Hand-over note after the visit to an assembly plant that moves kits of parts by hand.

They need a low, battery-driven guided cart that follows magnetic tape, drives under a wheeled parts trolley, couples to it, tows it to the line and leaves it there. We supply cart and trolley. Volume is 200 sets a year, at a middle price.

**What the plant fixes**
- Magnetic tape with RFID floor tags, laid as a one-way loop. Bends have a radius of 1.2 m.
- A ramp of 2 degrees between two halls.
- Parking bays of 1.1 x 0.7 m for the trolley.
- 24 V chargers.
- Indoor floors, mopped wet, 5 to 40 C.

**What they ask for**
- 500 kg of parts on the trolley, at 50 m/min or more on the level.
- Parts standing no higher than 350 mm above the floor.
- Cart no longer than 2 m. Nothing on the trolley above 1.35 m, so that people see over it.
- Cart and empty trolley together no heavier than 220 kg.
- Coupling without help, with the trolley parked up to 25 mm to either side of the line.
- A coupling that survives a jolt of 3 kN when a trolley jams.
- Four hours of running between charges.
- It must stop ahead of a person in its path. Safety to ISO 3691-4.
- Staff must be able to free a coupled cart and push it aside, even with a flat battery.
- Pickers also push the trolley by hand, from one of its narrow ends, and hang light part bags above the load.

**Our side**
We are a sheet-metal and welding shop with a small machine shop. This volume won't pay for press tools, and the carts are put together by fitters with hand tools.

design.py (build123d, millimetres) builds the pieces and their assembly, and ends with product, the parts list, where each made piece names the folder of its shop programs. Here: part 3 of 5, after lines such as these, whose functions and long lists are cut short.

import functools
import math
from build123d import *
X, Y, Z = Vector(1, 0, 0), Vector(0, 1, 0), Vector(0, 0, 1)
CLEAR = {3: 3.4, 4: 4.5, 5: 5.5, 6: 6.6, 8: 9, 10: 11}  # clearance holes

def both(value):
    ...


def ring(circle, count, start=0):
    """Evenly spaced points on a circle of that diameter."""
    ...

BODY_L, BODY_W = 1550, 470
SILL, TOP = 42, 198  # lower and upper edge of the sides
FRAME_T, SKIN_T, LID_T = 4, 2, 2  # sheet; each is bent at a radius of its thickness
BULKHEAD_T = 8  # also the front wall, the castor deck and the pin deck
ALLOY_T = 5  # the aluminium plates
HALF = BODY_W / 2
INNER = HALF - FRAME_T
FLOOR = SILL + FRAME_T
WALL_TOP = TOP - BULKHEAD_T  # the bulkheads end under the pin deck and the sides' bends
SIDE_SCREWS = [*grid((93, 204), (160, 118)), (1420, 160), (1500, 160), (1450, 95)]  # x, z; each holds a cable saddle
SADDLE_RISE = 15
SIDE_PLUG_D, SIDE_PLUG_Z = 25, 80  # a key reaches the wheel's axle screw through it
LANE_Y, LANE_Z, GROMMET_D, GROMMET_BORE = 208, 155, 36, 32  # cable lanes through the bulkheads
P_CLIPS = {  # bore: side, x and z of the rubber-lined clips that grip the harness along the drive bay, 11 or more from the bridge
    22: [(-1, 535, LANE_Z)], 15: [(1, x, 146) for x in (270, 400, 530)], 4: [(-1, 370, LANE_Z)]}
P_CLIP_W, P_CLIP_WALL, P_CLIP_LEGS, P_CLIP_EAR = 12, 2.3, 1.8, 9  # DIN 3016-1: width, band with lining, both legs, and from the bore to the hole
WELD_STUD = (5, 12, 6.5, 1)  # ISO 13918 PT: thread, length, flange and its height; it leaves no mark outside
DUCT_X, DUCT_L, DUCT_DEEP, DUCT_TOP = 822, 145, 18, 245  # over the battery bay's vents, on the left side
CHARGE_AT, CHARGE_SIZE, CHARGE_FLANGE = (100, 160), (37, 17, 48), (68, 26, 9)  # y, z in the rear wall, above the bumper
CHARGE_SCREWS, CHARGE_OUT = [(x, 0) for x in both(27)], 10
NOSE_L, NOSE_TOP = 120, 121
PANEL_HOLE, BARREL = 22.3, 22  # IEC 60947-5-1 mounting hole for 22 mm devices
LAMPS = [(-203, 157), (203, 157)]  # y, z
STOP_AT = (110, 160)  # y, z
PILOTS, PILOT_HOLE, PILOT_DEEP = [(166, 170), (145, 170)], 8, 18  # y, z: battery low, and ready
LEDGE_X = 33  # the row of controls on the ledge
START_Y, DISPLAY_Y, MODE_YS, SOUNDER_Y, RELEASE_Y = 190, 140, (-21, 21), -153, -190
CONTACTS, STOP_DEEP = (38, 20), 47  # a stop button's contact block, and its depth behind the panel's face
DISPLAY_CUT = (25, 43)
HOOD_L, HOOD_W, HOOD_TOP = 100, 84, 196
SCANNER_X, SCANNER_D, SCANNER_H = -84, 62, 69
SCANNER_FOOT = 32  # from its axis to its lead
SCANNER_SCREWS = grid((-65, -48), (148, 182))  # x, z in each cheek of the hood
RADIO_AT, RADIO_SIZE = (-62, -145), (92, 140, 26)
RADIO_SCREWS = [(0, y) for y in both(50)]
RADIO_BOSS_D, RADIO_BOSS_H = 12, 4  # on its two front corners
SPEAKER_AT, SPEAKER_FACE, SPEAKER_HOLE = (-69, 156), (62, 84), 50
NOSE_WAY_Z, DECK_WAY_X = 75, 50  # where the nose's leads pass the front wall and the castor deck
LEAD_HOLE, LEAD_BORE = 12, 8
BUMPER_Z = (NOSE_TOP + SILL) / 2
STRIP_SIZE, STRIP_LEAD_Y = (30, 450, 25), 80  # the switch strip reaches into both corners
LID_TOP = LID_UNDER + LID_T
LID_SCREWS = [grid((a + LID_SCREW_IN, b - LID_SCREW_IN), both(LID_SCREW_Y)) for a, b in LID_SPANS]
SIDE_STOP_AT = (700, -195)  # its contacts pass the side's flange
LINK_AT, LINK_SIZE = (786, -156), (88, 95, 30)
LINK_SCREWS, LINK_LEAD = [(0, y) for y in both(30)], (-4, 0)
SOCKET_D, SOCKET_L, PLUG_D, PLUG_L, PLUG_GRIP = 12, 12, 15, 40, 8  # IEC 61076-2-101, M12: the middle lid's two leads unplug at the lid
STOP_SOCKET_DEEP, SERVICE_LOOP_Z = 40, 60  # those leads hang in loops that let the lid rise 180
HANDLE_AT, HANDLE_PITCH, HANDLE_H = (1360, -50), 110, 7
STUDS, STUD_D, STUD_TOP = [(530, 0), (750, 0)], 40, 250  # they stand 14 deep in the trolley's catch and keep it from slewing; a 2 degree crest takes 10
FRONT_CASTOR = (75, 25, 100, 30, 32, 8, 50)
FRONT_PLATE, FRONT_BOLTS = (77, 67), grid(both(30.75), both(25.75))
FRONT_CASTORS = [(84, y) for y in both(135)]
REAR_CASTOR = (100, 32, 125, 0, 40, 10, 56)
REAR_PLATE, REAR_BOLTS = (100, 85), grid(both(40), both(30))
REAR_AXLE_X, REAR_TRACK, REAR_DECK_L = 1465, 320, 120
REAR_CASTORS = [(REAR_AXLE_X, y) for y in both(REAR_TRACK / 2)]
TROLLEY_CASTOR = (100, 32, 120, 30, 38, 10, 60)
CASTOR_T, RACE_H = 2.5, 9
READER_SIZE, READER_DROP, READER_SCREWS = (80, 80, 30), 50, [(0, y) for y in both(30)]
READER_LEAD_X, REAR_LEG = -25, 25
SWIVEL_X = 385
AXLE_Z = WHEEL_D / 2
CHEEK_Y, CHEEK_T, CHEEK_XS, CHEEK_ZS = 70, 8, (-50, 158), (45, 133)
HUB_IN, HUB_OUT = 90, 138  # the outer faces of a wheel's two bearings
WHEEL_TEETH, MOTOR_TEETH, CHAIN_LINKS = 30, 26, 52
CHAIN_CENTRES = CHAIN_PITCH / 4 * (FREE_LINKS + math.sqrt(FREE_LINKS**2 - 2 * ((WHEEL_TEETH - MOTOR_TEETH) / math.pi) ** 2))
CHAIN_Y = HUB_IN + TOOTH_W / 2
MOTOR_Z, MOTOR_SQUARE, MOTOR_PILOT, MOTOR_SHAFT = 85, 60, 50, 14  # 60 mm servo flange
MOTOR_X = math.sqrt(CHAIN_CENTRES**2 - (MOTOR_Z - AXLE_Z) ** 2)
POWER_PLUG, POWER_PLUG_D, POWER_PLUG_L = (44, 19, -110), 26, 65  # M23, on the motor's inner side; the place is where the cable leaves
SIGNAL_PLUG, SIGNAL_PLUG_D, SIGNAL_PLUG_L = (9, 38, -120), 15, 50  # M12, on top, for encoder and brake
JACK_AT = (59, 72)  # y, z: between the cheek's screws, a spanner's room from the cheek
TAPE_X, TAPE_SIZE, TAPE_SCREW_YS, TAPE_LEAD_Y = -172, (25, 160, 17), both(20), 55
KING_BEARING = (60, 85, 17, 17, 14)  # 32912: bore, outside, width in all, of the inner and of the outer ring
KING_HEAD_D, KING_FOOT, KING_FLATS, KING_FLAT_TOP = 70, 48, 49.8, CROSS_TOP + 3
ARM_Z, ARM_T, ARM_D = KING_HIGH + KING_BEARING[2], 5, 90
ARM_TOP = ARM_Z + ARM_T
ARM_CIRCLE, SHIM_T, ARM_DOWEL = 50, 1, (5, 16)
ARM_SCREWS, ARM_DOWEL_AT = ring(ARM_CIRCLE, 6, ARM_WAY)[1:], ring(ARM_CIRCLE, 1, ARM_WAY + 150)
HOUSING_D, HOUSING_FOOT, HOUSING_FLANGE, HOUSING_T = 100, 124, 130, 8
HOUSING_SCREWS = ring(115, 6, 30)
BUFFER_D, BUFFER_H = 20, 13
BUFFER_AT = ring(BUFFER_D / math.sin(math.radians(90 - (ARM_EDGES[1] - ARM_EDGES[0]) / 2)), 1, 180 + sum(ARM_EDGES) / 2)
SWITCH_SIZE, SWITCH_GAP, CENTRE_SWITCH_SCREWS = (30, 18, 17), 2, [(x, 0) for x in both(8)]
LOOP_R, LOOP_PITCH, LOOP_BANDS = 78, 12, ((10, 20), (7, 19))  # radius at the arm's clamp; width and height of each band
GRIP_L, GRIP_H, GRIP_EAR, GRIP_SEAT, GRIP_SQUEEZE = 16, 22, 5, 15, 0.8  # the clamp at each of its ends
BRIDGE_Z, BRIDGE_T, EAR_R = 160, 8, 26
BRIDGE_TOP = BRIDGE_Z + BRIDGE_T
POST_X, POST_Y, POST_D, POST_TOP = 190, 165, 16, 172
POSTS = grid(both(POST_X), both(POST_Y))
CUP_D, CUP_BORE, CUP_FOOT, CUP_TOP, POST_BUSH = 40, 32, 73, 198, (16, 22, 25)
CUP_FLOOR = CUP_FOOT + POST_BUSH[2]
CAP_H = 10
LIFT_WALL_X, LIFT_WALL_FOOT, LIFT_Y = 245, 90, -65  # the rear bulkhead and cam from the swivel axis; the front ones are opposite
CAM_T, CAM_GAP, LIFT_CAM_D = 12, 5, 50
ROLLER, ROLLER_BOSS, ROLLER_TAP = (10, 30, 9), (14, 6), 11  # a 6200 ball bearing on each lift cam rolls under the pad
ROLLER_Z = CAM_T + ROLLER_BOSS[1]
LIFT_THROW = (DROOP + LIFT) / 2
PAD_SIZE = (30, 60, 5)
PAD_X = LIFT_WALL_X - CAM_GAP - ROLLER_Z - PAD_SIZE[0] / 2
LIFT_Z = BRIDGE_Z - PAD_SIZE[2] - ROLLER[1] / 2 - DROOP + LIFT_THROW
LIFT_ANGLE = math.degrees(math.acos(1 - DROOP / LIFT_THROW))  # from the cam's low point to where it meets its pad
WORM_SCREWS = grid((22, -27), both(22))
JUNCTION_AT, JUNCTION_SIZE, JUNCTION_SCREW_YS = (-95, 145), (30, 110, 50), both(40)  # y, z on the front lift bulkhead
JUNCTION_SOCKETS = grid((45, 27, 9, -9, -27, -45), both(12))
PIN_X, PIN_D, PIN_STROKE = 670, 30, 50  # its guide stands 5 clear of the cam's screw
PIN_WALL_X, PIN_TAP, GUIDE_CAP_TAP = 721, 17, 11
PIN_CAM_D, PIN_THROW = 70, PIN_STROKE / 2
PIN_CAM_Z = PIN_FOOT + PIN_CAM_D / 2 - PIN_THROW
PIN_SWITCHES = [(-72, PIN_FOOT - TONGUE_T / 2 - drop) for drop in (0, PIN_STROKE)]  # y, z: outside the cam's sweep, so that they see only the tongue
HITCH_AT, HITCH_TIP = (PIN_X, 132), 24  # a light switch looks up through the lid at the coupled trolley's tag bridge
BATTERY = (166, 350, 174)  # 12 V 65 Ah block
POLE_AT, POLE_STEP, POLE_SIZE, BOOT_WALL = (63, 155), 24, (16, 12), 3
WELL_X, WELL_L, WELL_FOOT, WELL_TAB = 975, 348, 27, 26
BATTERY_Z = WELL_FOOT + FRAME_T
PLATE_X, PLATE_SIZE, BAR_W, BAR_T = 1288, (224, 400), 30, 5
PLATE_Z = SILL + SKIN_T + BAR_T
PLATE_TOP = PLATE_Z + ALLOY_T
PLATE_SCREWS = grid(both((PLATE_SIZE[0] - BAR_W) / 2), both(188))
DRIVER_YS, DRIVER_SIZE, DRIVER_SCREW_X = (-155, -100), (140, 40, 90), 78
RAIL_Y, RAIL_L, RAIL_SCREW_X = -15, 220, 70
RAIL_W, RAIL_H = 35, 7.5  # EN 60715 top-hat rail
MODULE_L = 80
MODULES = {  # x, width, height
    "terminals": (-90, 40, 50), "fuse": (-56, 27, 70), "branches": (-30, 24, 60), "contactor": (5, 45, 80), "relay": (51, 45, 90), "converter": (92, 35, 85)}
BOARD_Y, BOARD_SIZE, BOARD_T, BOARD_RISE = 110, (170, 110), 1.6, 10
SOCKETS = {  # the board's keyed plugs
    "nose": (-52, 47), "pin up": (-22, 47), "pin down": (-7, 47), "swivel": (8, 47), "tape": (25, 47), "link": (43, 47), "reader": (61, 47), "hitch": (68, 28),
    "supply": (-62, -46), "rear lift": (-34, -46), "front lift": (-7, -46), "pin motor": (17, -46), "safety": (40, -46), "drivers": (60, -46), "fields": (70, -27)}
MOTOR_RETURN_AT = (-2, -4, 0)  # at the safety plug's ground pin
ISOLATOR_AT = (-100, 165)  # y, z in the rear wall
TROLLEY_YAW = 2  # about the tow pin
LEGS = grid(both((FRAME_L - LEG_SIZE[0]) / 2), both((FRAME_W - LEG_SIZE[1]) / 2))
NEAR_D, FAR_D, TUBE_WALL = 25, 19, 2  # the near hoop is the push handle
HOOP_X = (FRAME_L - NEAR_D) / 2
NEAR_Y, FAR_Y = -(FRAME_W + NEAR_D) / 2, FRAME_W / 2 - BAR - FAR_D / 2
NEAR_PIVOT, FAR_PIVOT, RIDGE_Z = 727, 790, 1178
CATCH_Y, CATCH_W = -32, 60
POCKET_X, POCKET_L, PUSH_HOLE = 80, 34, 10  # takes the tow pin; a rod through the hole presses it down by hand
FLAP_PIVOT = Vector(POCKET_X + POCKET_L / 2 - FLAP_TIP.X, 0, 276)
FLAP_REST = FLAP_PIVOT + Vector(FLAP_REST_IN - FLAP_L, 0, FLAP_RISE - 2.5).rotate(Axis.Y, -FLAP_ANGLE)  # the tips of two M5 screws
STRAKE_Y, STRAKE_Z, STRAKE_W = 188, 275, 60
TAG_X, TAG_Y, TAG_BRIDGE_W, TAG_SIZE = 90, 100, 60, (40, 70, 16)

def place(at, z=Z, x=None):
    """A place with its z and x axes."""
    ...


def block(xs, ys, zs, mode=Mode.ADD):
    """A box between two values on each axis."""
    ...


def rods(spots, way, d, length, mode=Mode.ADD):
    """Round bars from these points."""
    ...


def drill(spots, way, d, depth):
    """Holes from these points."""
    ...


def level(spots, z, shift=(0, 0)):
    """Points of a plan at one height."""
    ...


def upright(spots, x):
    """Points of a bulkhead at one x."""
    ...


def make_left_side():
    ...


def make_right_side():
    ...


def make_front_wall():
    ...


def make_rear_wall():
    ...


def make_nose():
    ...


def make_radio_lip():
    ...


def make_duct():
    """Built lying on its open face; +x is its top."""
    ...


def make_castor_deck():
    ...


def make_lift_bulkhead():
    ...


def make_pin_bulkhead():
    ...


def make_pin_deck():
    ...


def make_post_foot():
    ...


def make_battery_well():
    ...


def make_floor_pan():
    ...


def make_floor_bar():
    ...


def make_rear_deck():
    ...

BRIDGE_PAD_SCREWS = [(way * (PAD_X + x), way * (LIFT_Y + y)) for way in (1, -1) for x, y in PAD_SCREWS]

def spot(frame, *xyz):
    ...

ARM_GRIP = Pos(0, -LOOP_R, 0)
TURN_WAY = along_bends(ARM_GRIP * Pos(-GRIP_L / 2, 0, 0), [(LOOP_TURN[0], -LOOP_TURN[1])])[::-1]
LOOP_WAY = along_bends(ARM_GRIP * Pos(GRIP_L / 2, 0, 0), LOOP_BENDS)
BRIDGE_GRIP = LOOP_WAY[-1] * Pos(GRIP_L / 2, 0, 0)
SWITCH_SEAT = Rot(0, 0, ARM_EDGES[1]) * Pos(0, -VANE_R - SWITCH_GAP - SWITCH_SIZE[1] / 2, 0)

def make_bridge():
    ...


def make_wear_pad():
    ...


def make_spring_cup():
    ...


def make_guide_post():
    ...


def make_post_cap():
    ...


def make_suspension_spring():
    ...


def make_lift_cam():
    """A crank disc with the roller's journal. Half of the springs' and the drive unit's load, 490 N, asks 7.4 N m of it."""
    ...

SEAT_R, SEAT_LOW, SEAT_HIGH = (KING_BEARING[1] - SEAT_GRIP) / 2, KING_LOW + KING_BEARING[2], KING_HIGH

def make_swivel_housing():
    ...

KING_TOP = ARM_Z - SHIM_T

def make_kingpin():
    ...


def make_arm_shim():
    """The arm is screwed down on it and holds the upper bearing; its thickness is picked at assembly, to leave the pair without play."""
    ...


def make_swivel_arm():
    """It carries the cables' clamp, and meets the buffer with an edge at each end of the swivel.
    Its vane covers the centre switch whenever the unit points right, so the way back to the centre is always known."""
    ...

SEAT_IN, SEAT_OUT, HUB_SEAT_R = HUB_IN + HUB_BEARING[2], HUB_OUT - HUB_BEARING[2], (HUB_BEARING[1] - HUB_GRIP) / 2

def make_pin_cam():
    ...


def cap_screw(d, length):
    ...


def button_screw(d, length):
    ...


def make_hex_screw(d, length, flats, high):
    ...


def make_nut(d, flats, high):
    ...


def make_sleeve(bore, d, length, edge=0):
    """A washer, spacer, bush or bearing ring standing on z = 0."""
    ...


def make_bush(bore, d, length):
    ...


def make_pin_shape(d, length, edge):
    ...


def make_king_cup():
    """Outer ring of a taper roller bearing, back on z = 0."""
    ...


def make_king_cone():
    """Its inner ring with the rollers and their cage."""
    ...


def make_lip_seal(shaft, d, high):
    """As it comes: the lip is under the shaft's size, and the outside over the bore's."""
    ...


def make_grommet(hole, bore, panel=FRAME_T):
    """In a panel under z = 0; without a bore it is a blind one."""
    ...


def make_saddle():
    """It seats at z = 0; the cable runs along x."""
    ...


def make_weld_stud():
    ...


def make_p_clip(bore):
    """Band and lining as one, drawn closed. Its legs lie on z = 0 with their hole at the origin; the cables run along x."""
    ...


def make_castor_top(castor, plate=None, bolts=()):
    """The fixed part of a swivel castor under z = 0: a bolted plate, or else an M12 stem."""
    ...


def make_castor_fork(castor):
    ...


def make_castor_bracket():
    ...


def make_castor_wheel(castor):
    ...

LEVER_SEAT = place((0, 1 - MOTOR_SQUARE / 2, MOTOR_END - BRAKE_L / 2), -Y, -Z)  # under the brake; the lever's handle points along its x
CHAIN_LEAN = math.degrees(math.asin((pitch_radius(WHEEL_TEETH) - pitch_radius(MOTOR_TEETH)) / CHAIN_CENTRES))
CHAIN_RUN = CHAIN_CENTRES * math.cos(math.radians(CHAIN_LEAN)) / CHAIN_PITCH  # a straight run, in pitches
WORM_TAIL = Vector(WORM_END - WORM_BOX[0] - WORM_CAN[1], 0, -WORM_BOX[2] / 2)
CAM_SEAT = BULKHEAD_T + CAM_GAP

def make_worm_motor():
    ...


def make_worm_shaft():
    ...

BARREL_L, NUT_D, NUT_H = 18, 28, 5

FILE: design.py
def make_display():
    wide, long = DISPLAY_CUT
    with BuildPart() as display:
        block(both(wide / 2 + 2), both(long / 2 + 2), (0, 3))
        block(both(wide / 2 - 0.1), both(long / 2 - 2.5), (-BARREL_L, 0))
        for way in (-1, 1):  # snap arms
            with BuildSketch(Plane.YZ):
                Polygon(*[(way * (long / 2 + y), z) for y, z in [(-1.1, 0), (-0.1, 0), (-0.1, -SKIN_T), (0.5, -SKIN_T), (-0.4, -10), (-1.1, -10)]][::-way], align=None)
            extrude(amount=4, both=True)
    return display.part


def make_case(size, screws, d=4, edge=3, under=True):
    """A closed electronic unit standing on z = 0, with tapped holes below or on top."""
    with BuildPart() as case:
        with BuildSketch():
            RectangleRounded(*size[:2], edge + 1)
        extrude(amount=size[2])
        fillet(case.edges().group_by(Axis.Z)[-1], edge)
        drill(level(screws, 0 if under else size[2]), Z if under else -Z, d, 9)
    return case.part


def make_centre_switch():
    """It looks toward +y."""
    with BuildPart() as switch:
        add(make_case(SWITCH_SIZE, CENTRE_SWITCH_SCREWS, edge=1))
        drill(level(CENTRE_SWITCH_SCREWS, 0), Z, CLEAR[4], SWITCH_SIZE[2])
    return switch.part


def make_link():
    with BuildPart() as link:
        add(make_case(LINK_SIZE, LINK_SCREWS))
        rods([(*LINK_LEAD, 0)], -Z, SOCKET_D, SOCKET_L)
    return link.part


def make_radio():
    long, wide, high = RADIO_SIZE
    with BuildPart() as radio:
        add(make_case(RADIO_SIZE, RADIO_SCREWS))
        rods([(RADIO_BOSS_D - long / 2 - 2, y, high) for y in both(wide / 2 - RADIO_BOSS_D)], Z, RADIO_BOSS_D, RADIO_BOSS_H)
        fillet(radio.edges().group_by(Axis.Z)[-1], 1.5)
    return radio.part


def make_strip():
    with BuildPart() as strip:
        block((-STRIP_SIZE[0], 0), both(STRIP_SIZE[1] / 2), both(STRIP_SIZE[2] / 2))
    return strip.part


WINDOW_TOP, SCANNER_HALF = 44, HOOD_W / 2 - SKIN_T
SCANNER_TAPS = {side: [(x - SCANNER_X, side * SCANNER_HALF, z - NOSE_TOP) for x, z in SCANNER_SCREWS] for side in (-1, 1)}


def make_scanner_case():
    with BuildPart() as case:
        rods([(0, 0, WINDOW_TOP)], Z, SCANNER_D, SCANNER_H - WINDOW_TOP)
        fillet(case.edges().group_by(Axis.Z)[-1], 5)
        block((14, SCANNER_FOOT + 12), both(SCANNER_HALF), (0, SCANNER_H))
        for side, spots in SCANNER_TAPS.items():
            drill(spots, -Y * side, 4, 9)
    return case.part


def make_scanner_front(d, low, high):
    """The window or its guard ring, ahead of the case."""
    with BuildPart() as front:
        rods([(0, 0, low)], Z, d, high - low)
        block((14, d), both(d), (low, high), Mode.SUBTRACT)
        if low:
            drill([(0, 0, low)], Z, SCANNER_D, high - low)
    return front.part


def make_handle():
    """A folding chest handle with its bail laid flat."""
    with BuildPart() as handle:
        with BuildSketch():
            RectangleRounded(64, HANDLE_PITCH + 40, 8)
        extrude(amount=1.5)
        with BuildSketch(Plane.XY.offset(1.5)):
            with Locations((-12, 0)):
                RectangleRounded(40, HANDLE_PITCH - 10, 12)
                RectangleRounded(26, HANDLE_PITCH - 24, 6, mode=Mode.SUBTRACT)
        extrude(amount=5)
        fillet(handle.edges().group_by(Axis.Z)[-1], 2)
        for y in both(HANDLE_PITCH / 2):
            block((-9, 14), (y - 9, y + 9), (1.5, HANDLE_H))
            drill([(0, y, 0)], Z, 4, HANDLE_H)
    return handle.part


SWITCH_L, SWITCH_TIP = 28, BULKHEAD_T + CAM_GAP - 2


def make_barrel_switch(tip):
    with BuildPart() as switch:
        rods([(0, 0, tip)], -Z, 12, tip + SWITCH_L)
        with BuildSketch():
            RegularPolygon(8.5, 6, major_radius=False)  # lock nut
        extrude(amount=-4)
    return switch.part


def make_junction_box():
    """Its back is x = 0; the sockets face -x."""
    deep, long, high = JUNCTION_SIZE
    with BuildPart() as box:
        block((-deep, 0), both(long / 2), both(high / 2))
        fillet(box.edges().filter_by(Axis.X), 4)
        rods(upright(JUNCTION_SOCKETS, -deep), -X, 11, 5)
        drill([(0, y, 0) for y in JUNCTION_SCREW_YS], -X, 4, 9)
    return box.part


# Supply


def make_battery():
    wide, long, high = BATTERY
    with BuildPart() as battery:
        block(both(wide / 2), both(long / 2), (0, high))
        fillet(battery.edges().filter_by(Axis.Z), 6)
        for way in (-1, 1):  # each pole stands in a step of the lid
            block((POLE_AT[0] - 20, wide), (way * (POLE_AT[1] - 20), way * long), (high - POLE_STEP, high), Mode.SUBTRACT)
            rods([(POLE_AT[0], way * POLE_AT[1], high - POLE_STEP)], Z, *POLE_SIZE)
            block(both(45), (way * 80, way * 115), (high - 22, high), Mode.SUBTRACT)  # a sunk grip
            block(both(45), (way * 92, way * 103), (high - 7, high))
    return battery.part


def make_pole_boot():
    """The lead leaves it toward +x."""
    d, high = POLE_SIZE
    with BuildPart() as boot:
        rods([(0, 0, 0)], Z, d + 2 * BOOT_WALL, high + BOOT_WALL)
        fillet(boot.edges().group_by(Axis.Z)[-1], 2)
        rods([(0, 0, 7)], X, 12, d)
        drill([(0, 0, 0)], Z, d - 0.2, high)
        drill([(0, 0, 7)], X, 7.2, d)
    return boot.part


def make_charging_plug():
    """Its flange seats on z = 0, and its mouth faces +z. The charger's plug pushes the plunger in, which opens both channels of the switch behind it."""
    wide, high, long = CHARGE_SIZE
    with BuildPart() as plug:
        with BuildSketch(Plane.XY.offset(CHARGE_OUT)):
            RectangleRounded(wide, high, 2)
        extrude(amount=-long)
        with BuildSketch():
            RectangleRounded(*CHARGE_FLANGE[:2], 4)
        extrude(amount=-CHARGE_FLANGE[2])
        for way in (-1, 1):  # the poles lie deep in their shrouds, the plunger between them
            block((way * 4, way * (wide / 2 - 3)), both(high / 2 - 3), (CHARGE_OUT - 22, CHARGE_OUT), Mode.SUBTRACT)
        drill([(0, 0, CHARGE_OUT)], -Z, 6, 8)
        rods([(0, 0, CHARGE_OUT - 8)], Z, 4, 6)
        drill(level(CHARGE_SCREWS, 0), -Z, 4, CHARGE_FLANGE[2])
    return plug.part


def make_driver():
    long, wide, high = DRIVER_SIZE
    with BuildPart() as driver:
        block(both(long / 2), both(wide / 2), (0, high))
        with Locations((0, -wide / 2, high / 2 + 3)):
            with GridLocations(10, 0, 13, 1):
                Box(6, 16, high, mode=Mode.SUBTRACT)  # cooling fins
        block(both(DRIVER_SCREW_X + 7), both(wide / 2), (0, 3))
        block(both(long / 2 - 8), (-6, 14), (high, high + 8))  # plug-in terminals
        drill([(x, 0, 0) for x in both(DRIVER_SCREW_X)], Z, CLEAR[4], 3)
    return driver.part

def make_rail():
    with BuildPart() as rail:
        block(both(RAIL_L / 2), both(RAIL_W / 2 - 4), (0, RAIL_H))
        block(both(RAIL_L / 2), both(RAIL_W / 2), (RAIL_H - 1, RAIL_H))
        block(both(RAIL_L / 2), both(RAIL_W / 2 - 5), (1, RAIL_H), Mode.SUBTRACT)
        drill([(x, 0, 0) for x in both(RAIL_SCREW_X)], Z, 5.2, 1)
    return rail.part


def make_module(name):
    """Switchgear whose foot clips under the rail's lips; its terminals are on the shoulders."""
    _, wide, high = MODULES[name]
    with BuildPart() as module:
        block(both(wide / 2), both(MODULE_L / 2), (RAIL_H, high))
        block(both(wide / 2), both(MODULE_L / 4), (high, high + 12))
        for way in (-1, 1):
            block(both(wide / 2), (way * RAIL_W / 2, way * (RAIL_W / 2 + 1.5)), (RAIL_H - 3, RAIL_H))
            block(both(wide / 2), (way * (RAIL_W / 2 - 0.8), way * RAIL_W / 2), (RAIL_H - 3, RAIL_H - 1))
    return module.part


ISOLATOR_DEEP = 34


def make_isolator():
    with BuildPart() as isolator:
        block(both(24), both(24), (-ISOLATOR_DEEP, 0))
        fillet(isolator.edges().filter_by(Axis.Z), 6)
        rods([(0, 0, 0)], Z, BARREL, 12)
        block(both(10), both(3), (12, 26))  # key
    return isolator.part


# Places


def at(spots, way=Z, frame=Pos()):
    """Places at these points of a frame, with their z along the way."""
    return [frame * place(spot, way) for spot in spots]


def on(frames, *places):
    """The same places in each of several frames."""
    return [frame * here for frame in frames for here in places]


ABOUT = Rot(0, 0, 180)
SWIVEL = Pos(SWIVEL_X, 0, 0)
SIDES = [SWIVEL * ABOUT, SWIVEL]  # left and right half of the drive unit
ENDS = SIDES[::-1]  # rear and front of the lift
CHAINS = on(SIDES, place((0, CHAIN_Y, AXLE_Z), Y, (MOTOR_X, 0, MOTOR_Z - AXLE_Z)))
WHEELS = on(CHAINS, Rot(0, 0, 90 - CHAIN_LEAN) * Pos(0, 0, -CHAIN_Y))
PINIONS = on(CHAINS, Pos(CHAIN_CENTRES, 0, 0) * Rot(0, 0, 90 - CHAIN_LEAN - (math.ceil(CHAIN_RUN) - CHAIN_RUN) * 360 / MOTOR_TEETH))
MOTORS = on(SIDES, place((MOTOR_X, CHEEK_Y, MOTOR_Z), Y, -X))
LEVERS = on(MOTORS, LEVER_SEAT)
JACKS = on(SIDES, place((0, *JACK_AT), X))
HUB_BEARINGS = on(WHEELS, Pos(0, 0, HUB_IN), Pos(0, 0, SEAT_OUT))
AXLE_ENDS = on(WHEELS, place((0, 0, CHEEK_Y), -Z), Pos(0, 0, HUB_OUT))
KING_SEATS = [SWIVEL * place((0, 0, SEAT_LOW), -Z), SWIVEL * Pos(0, 0, SEAT_HIGH)]
WORMS = [*on(ENDS, place((LIFT_WALL_X + BULKHEAD_T, LIFT_Y, LIFT_Z), -X, Y)), place((PIN_WALL_X + BULKHEAD_T, 0, PIN_CAM_Z), -X, -Y)]  # rear lift, front lift, pin
CAMS = [worm * Rot(0, 0, 90 - angle) for worm, angle in zip(WORMS, (LIFT_ANGLE, LIFT_ANGLE, 0))]
ROLLERS = on(CAMS[:2], Pos(LIFT_THROW, 0, CAM_SEAT + ROLLER_Z))
LIFT_POSTS = at(level(POSTS, 0), Z, SWIVEL)
TOWING = Pos(PIN_X, 0, 0)
BUMPERS = [Pos(-NOSE_L, 0, BUMPER_Z), Pos(BODY_L, 0, BUMPER_Z) * ABOUT]
BULKHEAD_XS = [SWIVEL_X - LIFT_WALL_X - BULKHEAD_T, SWIVEL_X + LIFT_WALL_X, PIN_WALL_X, WELL_X - WELL_L / 2, WELL_X + WELL_L / 2 - FRAME_T]
LANE_HOLES = [place((x, y, LANE_Z), -X) for x in BULKHEAD_XS for y in both(LANE_Y)]
NOSE_HOLE, DECK_HOLE = place((SKIN_T, 0, NOSE_WAY_Z), -X), place((DECK_WAY_X, 0, FRONT_CASTOR[2]), -Z)
STUD_BARS = at(level(STUDS, TOP))
GRIPS = [SWIVEL * Pos(0, 0, ARM_TOP) * ARM_GRIP, SWIVEL * Pos(0, 0, BRIDGE_TOP) * BRIDGE_GRIP]
CLIP_SEATS = {bore: [place((x, side * (INNER - WELD_STUD[3]), z - bore / 2 - P_CLIP_EAR), -Y * side, -X * side) for side, x, z in clips] for bore, clips in P_CLIPS.items()}
CLIP_STUDS = sum(CLIP_SEATS.values(), [])
SADDLES = [place((x, side * INNER, z), -Y * side, X) for side in (-1, 1) for x, z in SIDE_SCREWS]
STANDOFFS = at(level(sum(LID_SCREWS, []), TOP))
FRONT_WHEELS = at(level(FRONT_CASTORS, FRONT_CASTOR[2]))
REAR_WHEELS = at(level(REAR_CASTORS, REAR_CASTOR[2]))
FRONT_HOLES, REAR_HOLES = on(FRONT_WHEELS, *at(level(FRONT_BOLTS, 0))), on(REAR_WHEELS, *at(level(REAR_BOLTS, 0)))
LAMP_SEATS = [place(spot, -X, Y) for spot in upright(LAMPS, 0)]
STOP_SEATS = [place((0, *STOP_AT), -X, Z), Pos(*SIDE_STOP_AT, LID_TOP)]
START_SEAT, SOUNDER_SEAT, DISPLAY_SEAT, RELEASE_SEAT, *MODE_SEATS = at([(LEDGE_X, y, TOP + SKIN_T) for y in (START_Y, SOUNDER_Y, DISPLAY_Y, RELEASE_Y, *MODE_YS)])
ISOLATOR = place((BODY_L - FRAME_T, *ISOLATOR_AT), X)
PANEL_NUTS = [*on([*LAMP_SEATS, STOP_SEATS[0], START_SEAT, SOUNDER_SEAT, RELEASE_SEAT, *MODE_SEATS], place((0, 0, -SKIN_T), -Z)), STOP_SEATS[1] * place((0, 0, -LID_T), -Z), ISOLATOR * Pos(0, 0, FRAME_T)]
SCANNER, RADIO, LINK, HANDLE = Pos(SCANNER_X, 0, NOSE_TOP), Pos(*RADIO_AT, NOSE_TOP), Pos(*LINK_AT, LID_TOP), Pos(*HANDLE_AT, LID_TOP)
PLUG_SEATS = on([STOP_SEATS[1] * place((0, CONTACTS[1] / 2, -STOP_SOCKET_DEEP), Y), LINK * place((*LINK_LEAD, 0), -Z)], Pos(0, 0, SOCKET_L - PLUG_GRIP))
PILOT_SEATS = at(upright(PILOTS, 0), -X)
HANDLE_SCREWS = [(0, y) for y in both(HANDLE_PITCH / 2)]
CHARGE = place((BODY_L - FRAME_T, *CHARGE_AT), X, Y)
JUNCTION = Pos(BULKHEAD_XS[0], *JUNCTION_AT)
CENTRE_SWITCH = SWIVEL * Pos(0, 0, BRIDGE_TOP) * SWITCH_SEAT
TAPE_TOP = CHEEK_ZS[0] - ALLOY_T
READER_TOP = REAR_CASTOR[2] - READER_DROP
PIN_SENSORS = [place(spot, -X) for spot in upright(PIN_SWITCHES, PIN_WALL_X + BULKHEAD_T)]
HITCH = Pos(*HITCH_AT, WALL_TOP)
PLATE = Pos(PLATE_X, 0, PLATE_TOP)
BOARD = PLATE * Pos(0, BOARD_Y, BOARD_RISE)
GEAR = {name: PLATE * Pos(x, RAIL_Y, 0) for name, (x, _, _) in MODULES.items()}
BATTERIES = on([Pos(WELL_X, 0, BATTERY_Z), Pos(WELL_X, 0, BATTERY_Z) * ABOUT], Pos(-BATTERY[0] / 2, 0, 0))
BOOTS = [battery * place((POLE_AT[0], way * POLE_AT[1], BATTERY[2] - POLE_STEP), Z, lead) for battery, leads in zip(BATTERIES, ((-Y, X), (X, Y))) for way, lead in zip((-1, 1), leads)]
TROLLEY = TOWING * Rot(0, 0, TROLLEY_YAW) * Pos(-POCKET_X, -CATCH_Y, 0)
TROLLEY_ENDS = [TROLLEY, TROLLEY * ABOUT]
TROLLEY_WHEELS = at(level(LEGS, TROLLEY_CASTOR[2]), Z, TROLLEY)
NEAR_LUGS, FAR_LUGS = ([TROLLEY * place((way * (HOOP_X + d / 2), y, z), X * way, Y * way) for way in (-1, 1)] for d, y, z in ((NEAR_D, NEAR_Y, NEAR_PIVOT), (FAR_D, FAR_Y, FAR_PIVOT)))
BRACE_NUTS = [lug * place((0, 0, -d), -Z) for lugs, d in ((NEAR_LUGS, NEAR_D), (FAR_LUGS, FAR_D)) for lug in lugs]
CATCH = TROLLEY * Pos(0, CATCH_Y, 0)
FLAP_AXLE = CATCH * place(FLAP_PIVOT, Y)
FLAP_RESTS = [CATCH * place(FLAP_REST + Y * way * CATCH_W / 2, Y * way) for way in (-1, 1)]
TAG = TROLLEY * Pos(TAG_X, TAG_Y, STRAKE_Z)

# Cables
# Rails: 24 V, 60 A from the two batteries through fuse and isolator; nothing is fed from ahead of them. Behind the isolator: 50 A through the contactor to the two motor
#   drivers; 30 A fused to the charging plug; 10 A fused through the safety relay to the worm motors' bridges (5.7 A with all three at their limit); the converter's 6 A
#   to control board (1 A), the drivers' logic, and the safety relay, which passes it on to contactor coil and brakes. 5 V, 0.5 A on the board.
# Wheel motors (21 A, 42 A peak): three cores of 4 mm2 each from its driver, on an M23 plug. Encoder, brake and the brake lever's switch: a shielded cable each to that
#   driver, on an M12 plug.
# Worm motors (1.5 A, limited to 1.9 A): a bridge each on the control board; the lift motors' pulse sensors and home switches are in the same cable.
#   Pin switches, hitch switch and centre switch: the board's divided inputs.
# Drivers, tape sensor, RFID reader and optical link: its RS-485 plugs. Lamps, sounder, speaker, display, buttons, scanner and radio: the junction box and its trunk.
#   The display drives the two pilot lamps.
# The safety relay takes two channels each from both stop buttons, both switch strips, the scanner (stop field and health), the release switch and the charging plug's
#   switch, which is closed while no charger is plugged in; also each driver's creep signal, the pin-down switch and the board's two field requests. It opens the drivers'
#   STO inputs, the contactor, the brakes' supply and the worm motors' supply, all without the controller. The start button's second contact resets it, through the
#   contactor's mirror contact.
# Scanner fields: the board asks for one on its "fields" plug, and the relay sets the scanner's two select inputs through the yellow trunk.
#   Towing, also when no line is set: 1,100 wide and 1.8 m long, round a trolley that reaches 472 to the side.
#   Running empty, only while the pin is down: 540 wide and 1.8 m long. It passes between the trolley's legs, 328 and 392 from the catch, with the cart 30 off centre.
#   Docking, only while both drivers report creep: 540 wide and 0.4 m long. A warning field of 3 m slows the cart ahead of the two long ones.
# Stopping with 700 kg: scanner, relay and spring brakes answer in 0.26 s. From 1 m/s the cart then stands within 0.9 m on the level, and within 1.5 m down a 2 degree
#   ramp at a friction of 0.4; the long fields reach 1.7 m past the bumper. The bumpers are the guard only at creep, 5 m/min, and the cart backs no faster: on that ramp
#   it goes 10 to switch the strip, 5 in the 60 ms of relay and brake and 9 in skidding, which is 24 of the bumper's 30 of give.
# The release switch springs back and is only an input. While it is held the relay keeps contactor and STO open, passes over scanner and strips, lets the drivers open
#   the brakes, and feeds the worm motors, which the mode buttons then jog. Either stop button and the isolator still cut brakes and worm motors.
# The battery, charging and distribution cables are single cores; the others carry both poles.
# The drive unit's five cables are drag-chain types for a radius of 7.5 diameters. From the motors to the arm's clamp they lie still in a braided sleeve, and turn with
#   the kingpin. From there each band, in a spiral wrap, runs free for 680 or 610 to the bridge's clamp: the swivel winds this loop to a radius of 76 (signals 67) and
#   opens it as far as the bridge's edges, and twists nothing. The bow from the bridge's clamp to the clip on the left side takes the lift.
#   When a chain is taken up, the arm's clamp is eased and that motor's two cables draw the length from the loop.


def cable(d, *way, finish="black rubber"):
    """A cable along these corners, each rounded as widely as it can be; a name among them is the body that carries those after it."""
    body, corners, carriers = "chassis", [], []
    for item in way:
        if isinstance(item, str):
            body = item
        else:
            corners.append(Vector(item))
            carriers.append(body)
    runs = [b - a for a, b in zip(corners, corners[1:])]
    turns = [0, *[math.tan(math.radians(a.get_angle(b)) / 2) for a, b in zip(runs, runs[1:])], 0]
    radii = [min(8 * d, 0.98 * run.length / max(turns[k] + turns[k + 1], 0.001)) for k, run in enumerate(runs)]
    through = [[carriers[0], corners[0], runs[0].normalized()]]
    for k in range(1, len(runs)):
        reach, before, after = turns[k] * min(radii[k - 1:k + 1]), runs[k - 1].normalized(), runs[k].normalized()
        through += [[carriers[k], corners[k] - before * reach, before], [carriers[k], corners[k] + after * reach, after]] if reach > 0.5 else [[carriers[k], corners[k], after]]
    through.append([carriers[-1], corners[-1], runs[-1].normalized()])
    return {"d": d, "finish": finish, "through": [[name, list(spot), list(heading)] for name, spot, heading in through]}


def drop(end, z):
    """Down onto a terminal from this height."""
    return [(end.X, end.Y, z), end]


def rise(end, z):
    return drop(end, z)[::-1]


LANES = {  # side, and the place in the grommets, outward and up: the drive unit's and the batteries' cables on the left, the nose's and the tow pin's on the right
    "left motor": (-1, 7, -6.5), "right motor": (-1, 7, 3.5), "left encoder": (-1, -1.5, -7.5), "right encoder": (-1, -1.5, 4.5), "tape": (-1, -1, -1.5), "swivel": (-1, -5.5, -1.5),
    "release": (-1, 13, -1.5), "rear lift": (-1, -8, -7), "side stop": (-1, -9, 1), "link": (-1, -13, -1), "plus": (-1, -8, 8), "minus": (-1, 0, 12),
    "trunk": (1, 8, 5), "safety": (1, 7, -9), "front lift": (1, 0, -9), "hitch": (1, -6, -1), "pin motor": (1, -9, -7), "pin down": (1, -12.5, 0), "pin up": (1, -10, 6)}
CLIPPED = {  # the clips' bore, and the place in them, outward and up
    "left motor": (22, 3.5, -5), "right motor": (22, 3.5, 5), "left encoder": (22, -4.5, -6), "right encoder": (22, -4.5, 6), "tape": (22, -4.5, 0), "swivel": (22, -9, 0), "release": (22, 9, 0),
    "trunk": (15, 0, 3.5), "safety": (15, 2, -3.5), "front lift": (15, -4, -2)}
STACKED = {  # diameter, band, height in the band, and the place in the kingpin's bore along the way out
    "left motor": (10, 0, 5, 0), "right motor": (10, 0, 15, -10.5), "left encoder": (7, 1, 3.5, 8), "tape": (5, 1, 9.5, 0), "right encoder": (7, 1, 15.5, -8)}


def lane(name, *xs):
    """Points of one cable's way along the side."""
    side, out, up = LANES[name]
    return [(x, side * (LANE_Y + out), LANE_Z + up) for x in xs]


def clipped(name, lead):
    """Through the drive bay's clips, from so far before the first, and on to the rear lift bulkhead."""
    bore, out, up = CLIPPED[name]
    (side, first, z), (_, last, _) = P_CLIPS[bore][0], P_CLIPS[bore][-1]
    y = side * (INNER - WELD_STUD[3] - P_CLIP_WALL - bore / 2 + out)
    return [(first - lead, y, z + up), (last + 25, y, z + up), *lane(name, BULKHEAD_XS[1] - 18)]


def terminal(name, side, x=0):
    return spot(GEAR[name], x, side * 3 * MODULE_L / 8, MODULES[name][2])


def driver(k, x):
    return spot(PLATE, x, DRIVER_YS[k] + 4, DRIVER_SIZE[2] + 8)


def socket(name):
    return spot(BOARD, *SOCKETS[name], BOARD_T)


def junction(k, x):
    """Out of one socket of the junction box, as far as this x."""
    mouth = spot(JUNCTION, -JUNCTION_SIZE[0] - 5, *JUNCTION_SOCKETS[k])
    return [mouth, (x, mouth.Y, mouth.Z)]


def tail(k, length):
    """Out of a worm motor's can."""
    return [spot(WORMS[k], *WORM_TAIL), spot(WORMS[k], *(WORM_TAIL - X * length))]


BEND_LOW = MOTOR_Z + POWER_PLUG[1]  # where the cables enter the kingpin
LOOP_SEATS = [ARM_TOP] * 3 + [(ARM_TOP + BRIDGE_TOP) / 2] + [BRIDGE_TOP] * (len(LOOP_WAY) - 4)  # the loop slopes from the arm down to the bridge


def drive_lead(name, start, *end, finish="black rubber"):
    """From the drive unit up the kingpin, through the arm's clamp, round the loop, through the bridge's clamp and over to the left side."""
    d, band, high, along = STACKED[name]
    inset, turn = band * LOOP_PITCH, SWIVEL * TURN_WAY[0]
    back = TURN_WAY[0].position.dot(TURN_WAY[0].x_axis.direction)
    rising = cable(d, *start[:-1], "kingpin", start[-1], *[spot(turn, x, inset, ARM_TOP + high) for x in (along - back, -6)])
    places = [("kingpin", here, ARM_TOP) for here in TURN_WAY] + [("bridge" if k else "kingpin", here, z) for k, (here, z) in enumerate(zip(LOOP_WAY, LOOP_SEATS))]
    loop = [[body, list(spot(SWIVEL * here, 0, inset, z + high)), list(here.x_axis.direction)] for body, here, z in places]
    leaving = cable(d, "bridge", *[spot(GRIPS[1], GRIP_L / 2 + x, inset, high) for x in (0, 22 + inset / 4)], "chassis", *clipped(name, 55 - inset / 2), *end, finish=finish)
    return leaving | {"through": rising["through"] + loop + leaving["through"]}


def from_motor(k, plug, y):
    """Out of a plug and along the motor as far as this y."""
    mouth = spot(MOTORS[k], *plug)
    return ["carrier", mouth, (mouth.X, y, mouth.Z)]


def power_lead(k):
    """From a motor's power plug into the kingpin."""
    return [*from_motor(k, POWER_PLUG, 7), (SWIVEL_X + 7 * (2 * k - 1), 7, BEND_LOW)]


def signal_lead(k):
    way, high = 2 * k - 1, MOTOR_Z + SIGNAL_PLUG[1]
    return [*from_motor(k, SIGNAL_PLUG, -4), (SWIVEL_X + 66 * way, -4, high), (SWIVEL_X + 42 * way, -4, BEND_LOW), (SWIVEL_X + 8 * way, -4, BEND_LOW)]


def service_loop(k, y, name):
    """From a plug of the middle lid down, across to this y and up to the lane's height."""
    end = spot(PLUG_SEATS[k], 0, 0, PLUG_L)
    top = spot(PLUG_SEATS[k], 0, 0, PLUG_L + 20)
    return [end, top, (top.X, top.Y, SERVICE_LOOP_Z), (top.X, y, SERVICE_LOOP_Z), (top.X, y, LANE_Z + LANES[name][2])]


def in_saddle(k, *xs):
    """Through a saddle on a side, at these distances from it."""
    return [spot(SADDLES[k], x, 0, SADDLE_RISE) for x in xs]


def to_nose(k, x, slot, *rest, d=3.5):
    """From the junction box down through the castor deck and forward through the front wall."""
    u, v = ring(14, 4, 45)[slot]
    return cable(d, *junction(k, x), (DECK_WAY_X + u, v, 120 + 5 * slot), (DECK_WAY_X + u, v, NOSE_WAY_Z - u), (-22, v, NOSE_WAY_Z - u), *rest)


RED, BAY = "red rubber", WELL_X + WELL_L / 2 + 30  # BAY: where the lanes fan out over the electrics
POLES = [spot(boot, POLE_SIZE[0] / 2, 0, 7) for boot in BOOTS]
ISOLATOR_STUDS = [Vector(BODY_L - FRAME_T - ISOLATOR_DEEP, ISOLATOR_AT[0] + y, ISOLATOR_AT[1]) for y in both(12)]
WELL_FRONT = BULKHEAD_XS[3]
CHARGE_PINS = [spot(CHARGE, x, 0, CHARGE_OUT - CHARGE_SIZE[2]) for x in (-10, 0, 10)]
CABLES = [
    cable(7, POLES[1], POLES[2]),
    cable(7, POLES[0], POLES[0] - Y * 22, POLES[0] - Y * 38 - Z * 10 + X * 20, *lane("plus", WELL_X + 40, BAY), *drop(terminal("fuse", -1, 5), 204), finish=RED),
    cable(7, POLES[3], POLES[3] - Y * 20, POLES[3] - Y * 45 - Z * 4 + X * 22, *lane("minus", WELL_X + 100, BAY - 27, BAY - 2), *drop(terminal("terminals", -1, -12), 216)),
    cable(7, *rise(terminal("fuse", 1), 196), ISOLATOR_STUDS[1] - X * 45, ISOLATOR_STUDS[1], finish=RED),
    cable(7, *rise(terminal("contactor", 1, 14), 166), ISOLATOR_STUDS[0] - X * 100, ISOLATOR_STUDS[0], finish=RED),
    *[cable(5, *rise(terminal("contactor", -1, 2 - 14 * k), 180 - 10 * k), *drop(driver(k, 20), 180 - 10 * k), finish=RED) for k in (0, 1)],
    *[cable(5, *rise(terminal("terminals", -1, 14 * k), 198 - 14 * k), *drop(driver(k, -10), 198 - 14 * k)) for k in (0, 1)],
    cable(5, *rise(terminal("contactor", 1, -4), 154), *drop(terminal("branches", 1, -7), 154), finish=RED),
    cable(5, *rise(terminal("branches", -1, 5), 176), *drop(terminal("relay", -1, -18), 176), finish=RED),
    cable(5, *rise(terminal("branches", 1, 5), 164), CHARGE_PINS[0] - X * 60, CHARGE_PINS[0], finish=RED),
    cable(5, *rise(terminal("terminals", 1, -12), 175), CHARGE_PINS[2] - X * 60, CHARGE_PINS[2]),
    cable(4, *rise(terminal("relay", 1, 18), 190), CHARGE_PINS[1] - X * 60, CHARGE_PINS[1], finish="yellow rubber"),
    cable(3, *rise(terminal("contactor", 1, 5), 172), *drop(terminal("converter", 1, -10), 172), finish=RED),
    cable(3, *rise(terminal("terminals", 1, 12), 176), *drop(terminal("converter", 1, 0), 176)),
    cable(3, *rise(terminal("converter", -1, 0), 160), *drop(terminal("relay", -1, 18), 160), finish=RED),
    *[cable(3, *rise(terminal("converter", -1, 11 - 22 * k), 170 - 8 * k), *drop(driver(k, 5), 170 - 8 * k), finish=RED) for k in (0, 1)],
    cable(4, *rise(terminal("relay", 1, -18), 176), *drop(terminal("contactor", -1, 12), 176)),
    *[cable(5, *rise(terminal("relay", -1, -5 - 6 * k), 196 - 14 * k), *drop(driver(k, 36), 196 - 14 * k), finish="yellow rubber") for k in (0, 1)],
    cable(4, *rise(terminal("converter", 1, 11), 160), *drop(socket("supply"), 130), finish=RED),
    cable(5, *rise(terminal("relay", 1, 10), 168), *drop(socket("safety"), 168)),
    cable(3, *rise(terminal("terminals", 1, -2), 158), *drop(socket("safety") + MOTOR_RETURN_AT, 158)),  # the worm motors' return to the battery, 1.5 mm2
    cable(4, *rise(terminal("relay", 1, 0), 188), *drop(socket("fields"), 188)),
    cable(4, *rise(socket("drivers"), 206), *drop(driver(1, 50), 206)),
    cable(4, *rise(driver(1, 58), 168), *drop(driver(0, 58), 168)),
    drive_lead("left motor", power_lead(0), *lane("left motor", BAY + 18), *drop(driver(0, -50), 280), finish="orange rubber"),
    drive_lead("right motor", power_lead(1), *lane("right motor", BAY + 6), *drop(driver(1, -50), 216), finish="orange rubber"),
    drive_lead("left encoder", signal_lead(0), *lane("left encoder", BAY + 26), *drop(driver(0, -30), 204), finish="green rubber"),
    drive_lead("right encoder", signal_lead(1), *lane("right encoder", BAY - 10), *drop(driver(1, -30), 184), finish="green rubber"),
    drive_lead("tape", ["carrier", *[spot(SWIVEL, *p) for p in ((TAPE_X, -TAPE_LEAD_Y, TAPE_TOP), (TAPE_X, -TAPE_LEAD_Y, 131), (-130, -12, 131), (-70, -12, 131), (-36, -11, BEND_LOW), (0, -11, BEND_LOW))]],
               *lane("tape", BAY + 24), (BAY + 24, -150, 134), (BAY + 24, 120, 134), *drop(socket("tape"), 134)),
    cable(3.5, "bridge", *[spot(CENTRE_SWITCH, 8, -SWITCH_SIZE[1] / 2 - run, 10) for run in (0, 22)], "chassis", *clipped("swivel", 40), *lane("swivel", BAY - 12), (BAY - 12, -150, 140), (BAY - 12, 130, 140),
          *drop(socket("swivel"), 140)),
    cable(6, *tail(0, 20), *lane("rear lift", PIN_WALL_X - 15, BAY - 30, BAY - 10), (BAY - 16, -150, 92), (BAY - 16, 45, 92), *drop(socket("rear lift"), 92)),
    cable(6, *tail(1, 26), *lane("front lift", BULKHEAD_XS[0] + 12, BULKHEAD_XS[0] + 45), *clipped("front lift", 25), *lane("front lift", BAY + 12), *drop(socket("front lift"), 102)),
    cable(6, *tail(2, 83), *lane("pin motor", WELL_FRONT - 5, BAY - 14), *drop(socket("pin motor"), 110)),
    *[cable(3.5, spot(switch, 0, 0, -SWITCH_L), spot(switch, 0, 0, -SWITCH_L - 20 - 4 * k), *lane(name, WELL_FRONT - 24 + 4 * k, BAY), *drop(socket(name), 185 - 10 * k))
      for k, (switch, name) in enumerate(zip(PIN_SENSORS, ("pin up", "pin down")))],
    cable(3.5, spot(HITCH, 0, 0, -SWITCH_L), spot(HITCH, 0, 0, -SWITCH_L - 20), *lane("hitch", PIN_X + 20, BAY + 16), *drop(socket("hitch"), 122)),
    cable(4, *service_loop(0, -162, "side stop"), *lane("side stop", SIDE_STOP_AT[0], BAY + 26), *drop(terminal("relay", -1, 6), 212), finish="yellow rubber"),
    cable(4, *service_loop(1, -LANE_Y - LANES["link"][1], "link"), *lane("link", BAY - 28, BAY - 14), (BAY - 12, -160, 175), (BAY - 12, 100, 175), *drop(socket("link"), 170)),
    cable(5, *rise(Vector(REAR_AXLE_X + READER_LEAD_X, 0, READER_TOP), 170), (PLATE_X + 110, 110, 150), *drop(socket("reader"), 130)),
    cable(4, spot(BUMPERS[1], -ALLOY_T, STRIP_LEAD_Y, 0), spot(BUMPERS[1], 15, STRIP_LEAD_Y, 0), (BODY_L - 15, -170, 140), *in_saddle(5, 34, -20), *in_saddle(4, -30), *drop(terminal("relay", -1, 12), 184), finish="yellow rubber"),
    cable(8, spot(JUNCTION, -15, JUNCTION_SIZE[1] / 2, 10), spot(JUNCTION, -15, 92, 10), (68, 50, 140), (62, 150, 160), *in_saddle(7, -38, -7), *in_saddle(9, 18), *clipped("trunk", 18), *lane("trunk", BAY + 10), *drop(socket("nose"), 156)),
    cable(7, spot(JUNCTION, -15, JUNCTION_SIZE[1] / 2, -12), spot(JUNCTION, -15, 85, -12), (74, 30, 133), *lane("safety", 66, BULKHEAD_XS[0] + 45), *clipped("safety", 25), *lane("safety", BAY + 110),
          *drop(terminal("relay", 1, -10), 200), finish="yellow rubber"),
    cable(4, spot(RELEASE_SEAT, 0, 0, -BARREL_L), spot(RELEASE_SEAT, 0, 0, -BARREL_L - 24), *in_saddle(0, -18), *in_saddle(2, 25), *clipped("release", 220), *lane("release", BAY + 54),
          *drop(terminal("relay", -1, 0), 224), finish="yellow rubber"),
    cable(2.5, *[spot(PILOT_SEATS[0], 0, 0, -PILOT_DEEP - run) for run in (0, 22)], *drop(spot(DISPLAY_SEAT, 7, 8, -BARREL_L), PILOTS[0][1])),
    cable(2.5, spot(PILOT_SEATS[1], 0, 0, -PILOT_DEEP), *drop(spot(DISPLAY_SEAT, -5, PILOTS[1][0] - DISPLAY_Y, -BARREL_L), PILOTS[1][1])),
    *[cable(3.5, *junction(k, x), spot(seat, 0, 0, -deep - reach), spot(seat, 0, 0, -deep)) for k, x, seat, deep, reach in (
        (11, 80, LAMP_SEATS[0], BARREL_L, 20), (10, 60, SOUNDER_SEAT, BARREL_L, 45), (9, 70, MODE_SEATS[0], BARREL_L, 20), (7, 78, MODE_SEATS[1], BARREL_L, 24),
        (5, 70, DISPLAY_SEAT, BARREL_L, 56), (3, 82, START_SEAT, BARREL_L, 62), (1, 86, LAMP_SEATS[1], BARREL_L, 20), (8, 52, STOP_SEATS[0], STOP_DEEP, 26))],
    to_nose(0, 84, 0, *drop(Vector(*SPEAKER_AT, NOSE_TOP - 20), NOSE_WAY_Z)),
    to_nose(2, 72, 1, spot(BUMPERS[0], 25, STRIP_LEAD_Y, 0), spot(BUMPERS[0], -ALLOY_T, STRIP_LEAD_Y, 0)),
    to_nose(6, 40, 2, *drop(spot(SCANNER, SCANNER_FOOT, 0, 0), NOSE_WAY_Z + 5), d=4.5),
    to_nose(4, 66, 3, *drop(RADIO.position, NOSE_WAY_Z)),
]

if __name__ == "__main__":
    def copies(piece, places):
        return [here * piece for here in places]

    assembly = Compound(children=[
        Pos() * make_left_side(),  # Left side-1
        Pos() * make_right_side(),  # Right side-1
        Pos(SKIN_T, 0, 0) * make_front_wall(),  # Front wall-1
        Pos(BODY_L - FRAME_T, 0, 0) * make_rear_wall(),  # Rear wall-1
        Pos() * make_nose(),  # Nose-1
        RADIO * Pos(-RADIO_SIZE[0] / 2 - 1, 0, 0) * make_radio_lip(),  # Radio lip-1
        place((DUCT_X, -HALF, 0), -Y, Z) * make_duct(),  # Duct-1
        Pos(0, 0, FRONT_CASTOR[2]) * make_castor_deck(),  # Castor deck-1
        *copies(make_lift_bulkhead(), on(ENDS, Pos(LIFT_WALL_X, 0, 0))),  # Lift bulkhead
        Pos(PIN_WALL_X, 0, 0) * make_pin_bulkhead(),  # Pin bulkhead-1
        Pos(PIN_X, 0, WALL_TOP) * make_pin_deck(),  # Pin deck-1
        *copies(make_post_foot(), on(SIDES, *[Pos(x, POST_Y, FLOOR) for x in both(POST_X)])),  # Post foot
        Pos(WELL_X, 0, 0) * make_battery_well(),  # Battery well-1
        Pos() * make_floor_pan(),  # Floor pan-1
        *copies(make_floor_bar(), [Pos(PLATE_X + x, 0, PLATE_Z - BAR_T) for x, y in PLATE_SCREWS if y > 0]),  # Floor bar
        Pos(REAR_AXLE_X, 0, REAR_CASTOR[2]) * make_rear_deck(),  # Rear deck-1

        *copies(make_grommet(GROMMET_D, GROMMET_BORE, BULKHEAD_T), [*LANE_HOLES[:6], DECK_HOLE, NOSE_HOLE]),  # Bulkhead grommet
        *copies(make_grommet(GROMMET_D, GROMMET_BORE), LANE_HOLES[6:]),  # Wall grommet
        Pos(REAR_AXLE_X + READER_LEAD_X, 0, REAR_CASTOR[2] + FRAME_T) * make_grommet(LEAD_HOLE, LEAD_BORE),  # Reader grommet-1
        *copies(make_grommet(SIDE_PLUG_D, 0), [place((SWIVEL_X, side * HALF, SIDE_PLUG_Z), Y * side) for side in (-1, 1)]),  # Side plug
        *copies(make_saddle(), SADDLES),  # Cable saddle
        *copies(button_screw(5, 10), on(SADDLES, place((0, 0, -FRAME_T), -Z))),  # Saddle screw
        *copies(make_weld_stud(), on(CLIP_STUDS, Pos(0, 0, -WELD_STUD[3]))),  # Weld stud
        *copies(make_p_clip(22), CLIP_SEATS[22]),  # Large cable clip
        *copies(make_p_clip(15), CLIP_SEATS[15]),  # Cable clip
        *copies(make_p_clip(4), CLIP_SEATS[4]),  # Small cable clip
        *copies(make_nut(5, 8, 6.2), on(CLIP_STUDS, Pos(0, 0, P_CLIP_LEGS))),  # Clip nut
        *copies(make_castor_top(FRONT_CASTOR, FRONT_PLATE, FRONT_BOLTS), FRONT_WHEELS),  # Front castor plate
        *copies(make_castor_fork(FRONT_CASTOR), FRONT_WHEELS),  # Front castor fork
        *copies(make_castor_wheel(FRONT_CASTOR), FRONT_WHEELS),  # Front castor wheel
        *copies(make_castor_bracket(), REAR_WHEELS),  # Rear castor bracket
        *copies(make_castor_wheel(REAR_CASTOR), REAR_WHEELS),  # Rear castor wheel
        *copies(make_hex_screw(8, 12, 13, 5.3), on(FRONT_HOLES, place((0, 0, -CASTOR_T), -Z))),  # Front castor screw
        *copies(cap_screw(8, 20), on(REAR_HOLES, Pos(0, 0, FRAME_T))),  # Rear castor screw
        *copies(make_nut(8, 13, 9.2), on(REAR_HOLES, place((0, 0, -CASTOR_T), -Z))),  # Castor nut

        *copies(make_guide_post(), LIFT_POSTS),  # Guide post
        *copies(cap_screw(10, 20), on(LIFT_POSTS, place((0, 0, FLOOR), -Z))),  # Post screw
        *copies(make_suspension_spring(), on(LIFT_POSTS, Pos(0, 0, CUP_FLOOR))),  # Suspension spring
        *copies(make_post_cap(), on(LIFT_POSTS, Pos(0, 0, POST_TOP))),  # Post cap
        *copies(cap_screw(8, 35), on(LIFT_POSTS, Pos(0, 0, POST_TOP + CAP_H))),  # Post cap screw
        *copies(make_worm_motor(), WORMS),  # Worm motor
        *copies(make_hex_screw(5, 16, 8, 3.5), on(WORMS, *at(level(WORM_SCREWS, BULKHEAD_T)))),  # Worm motor screw
        *copies(make_worm_shaft(), CAMS),  # Worm motor shaft
        *copies(make_lift_cam(), on(CAMS[:2], Pos(LIFT_THROW, 0, CAM_SEAT))),  # Lift cam
        CAMS[2] * Pos(PIN_THROW, 0, CAM_SEAT) * make_pin_cam(),  # Pin cam-1
        *copies(make_sleeve(5.3, 15, 1), on(CAMS, Pos(0, 0, CAM_SEAT + CAM_T))),  # Cam washer
        *copies(button_screw(5, 10), on(CAMS, Pos(0, 0, CAM_SEAT + CAM_T + 1))),  # Cam screw
        *copies(make_sleeve(ROLLER[0], 16.4, ROLLER[2]), ROLLERS),  # Roller inner ring
        *copies(make_sleeve(16.5, *ROLLER[1:], 0.3), ROLLERS),  # Roller outer ring
        *copies(make_sleeve(5.3, 15, 1), on(ROLLERS, Pos(0, 0, ROLLER[2]))),  # Roller washer
        *copies(button_screw(5, 10), on(ROLLERS, Pos(0, 0, ROLLER[2] + 1))),  # Roller screw

        SWIVEL * Pos(0, 0, BRIDGE_Z) * make_bridge(),  # Bridge-1
        *copies(make_spring_cup(), LIFT_POSTS),  # Spring cup
        *copies(make_bush(*POST_BUSH), on(LIFT_POSTS, Pos(0, 0, CUP_FOOT))),  # Post bush
        *copies(make_wear_pad(), on(ENDS, Pos(PAD_X, LIFT_Y, BRIDGE_Z))),  # Wear pad
        *copies(cap_screw(4, 12), at(level(BRIDGE_PAD_SCREWS, BRIDGE_Z - PAD_SIZE[2]), -Z, SWIVEL)),  # Pad screw
        SWIVEL * make_swivel_housing(),  # Swivel housing-1
        *copies(cap_screw(6, 16), at(level(HOUSING_SCREWS, BRIDGE_Z - HOUSING_T), -Z, SWIVEL)),  # Housing screw
        *copies(make_king_cup(), KING_SEATS),  # Kingpin bearing cup
        *copies(make_king_cone(), KING_SEATS),  # Kingpin bearing cone
        SWIVEL * Pos(0, 0, HOUSING_FOOT) * make_lip_seal(KING_HEAD_D, KING_BEARING[1], 7),  # Kingpin seal-1
        *copies(make_sleeve(8.1, BUFFER_D, BUFFER_H), at(level(BUFFER_AT, BRIDGE_TOP), Z, SWIVEL)),  # Swivel buffer
        *copies(button_screw(8, 20), at(level(BUFFER_AT, BRIDGE_TOP + BUFFER_H), Z, SWIVEL)),  # Buffer screw
        CENTRE_SWITCH * make_centre_switch(),  # Centre switch-1
        *copies(button_screw(4, 25), at(level(CENTRE_SWITCH_SCREWS, SWITCH_SIZE[2]), Z, CENTRE_SWITCH)),  # Centre switch screw
        SWIVEL * make_kingpin(),  # Kingpin-1
        SWIVEL * Pos(0, 0, KING_TOP) * make_arm_shim(),  # Arm shim-1
        SWIVEL * Pos(0, 0, ARM_Z) * make_swivel_arm(),  # Swivel arm-1
        *copies(button_screw(5, 16), at(level(ARM_SCREWS, ARM_TOP), Z, SWIVEL)),  # Arm screw
        SWIVEL * Pos(*ARM_DOWEL_AT[0], ARM_TOP - ARM_DOWEL[1]) * make_pin_shape(*ARM_DOWEL, 0.5),  # Arm dowel-1
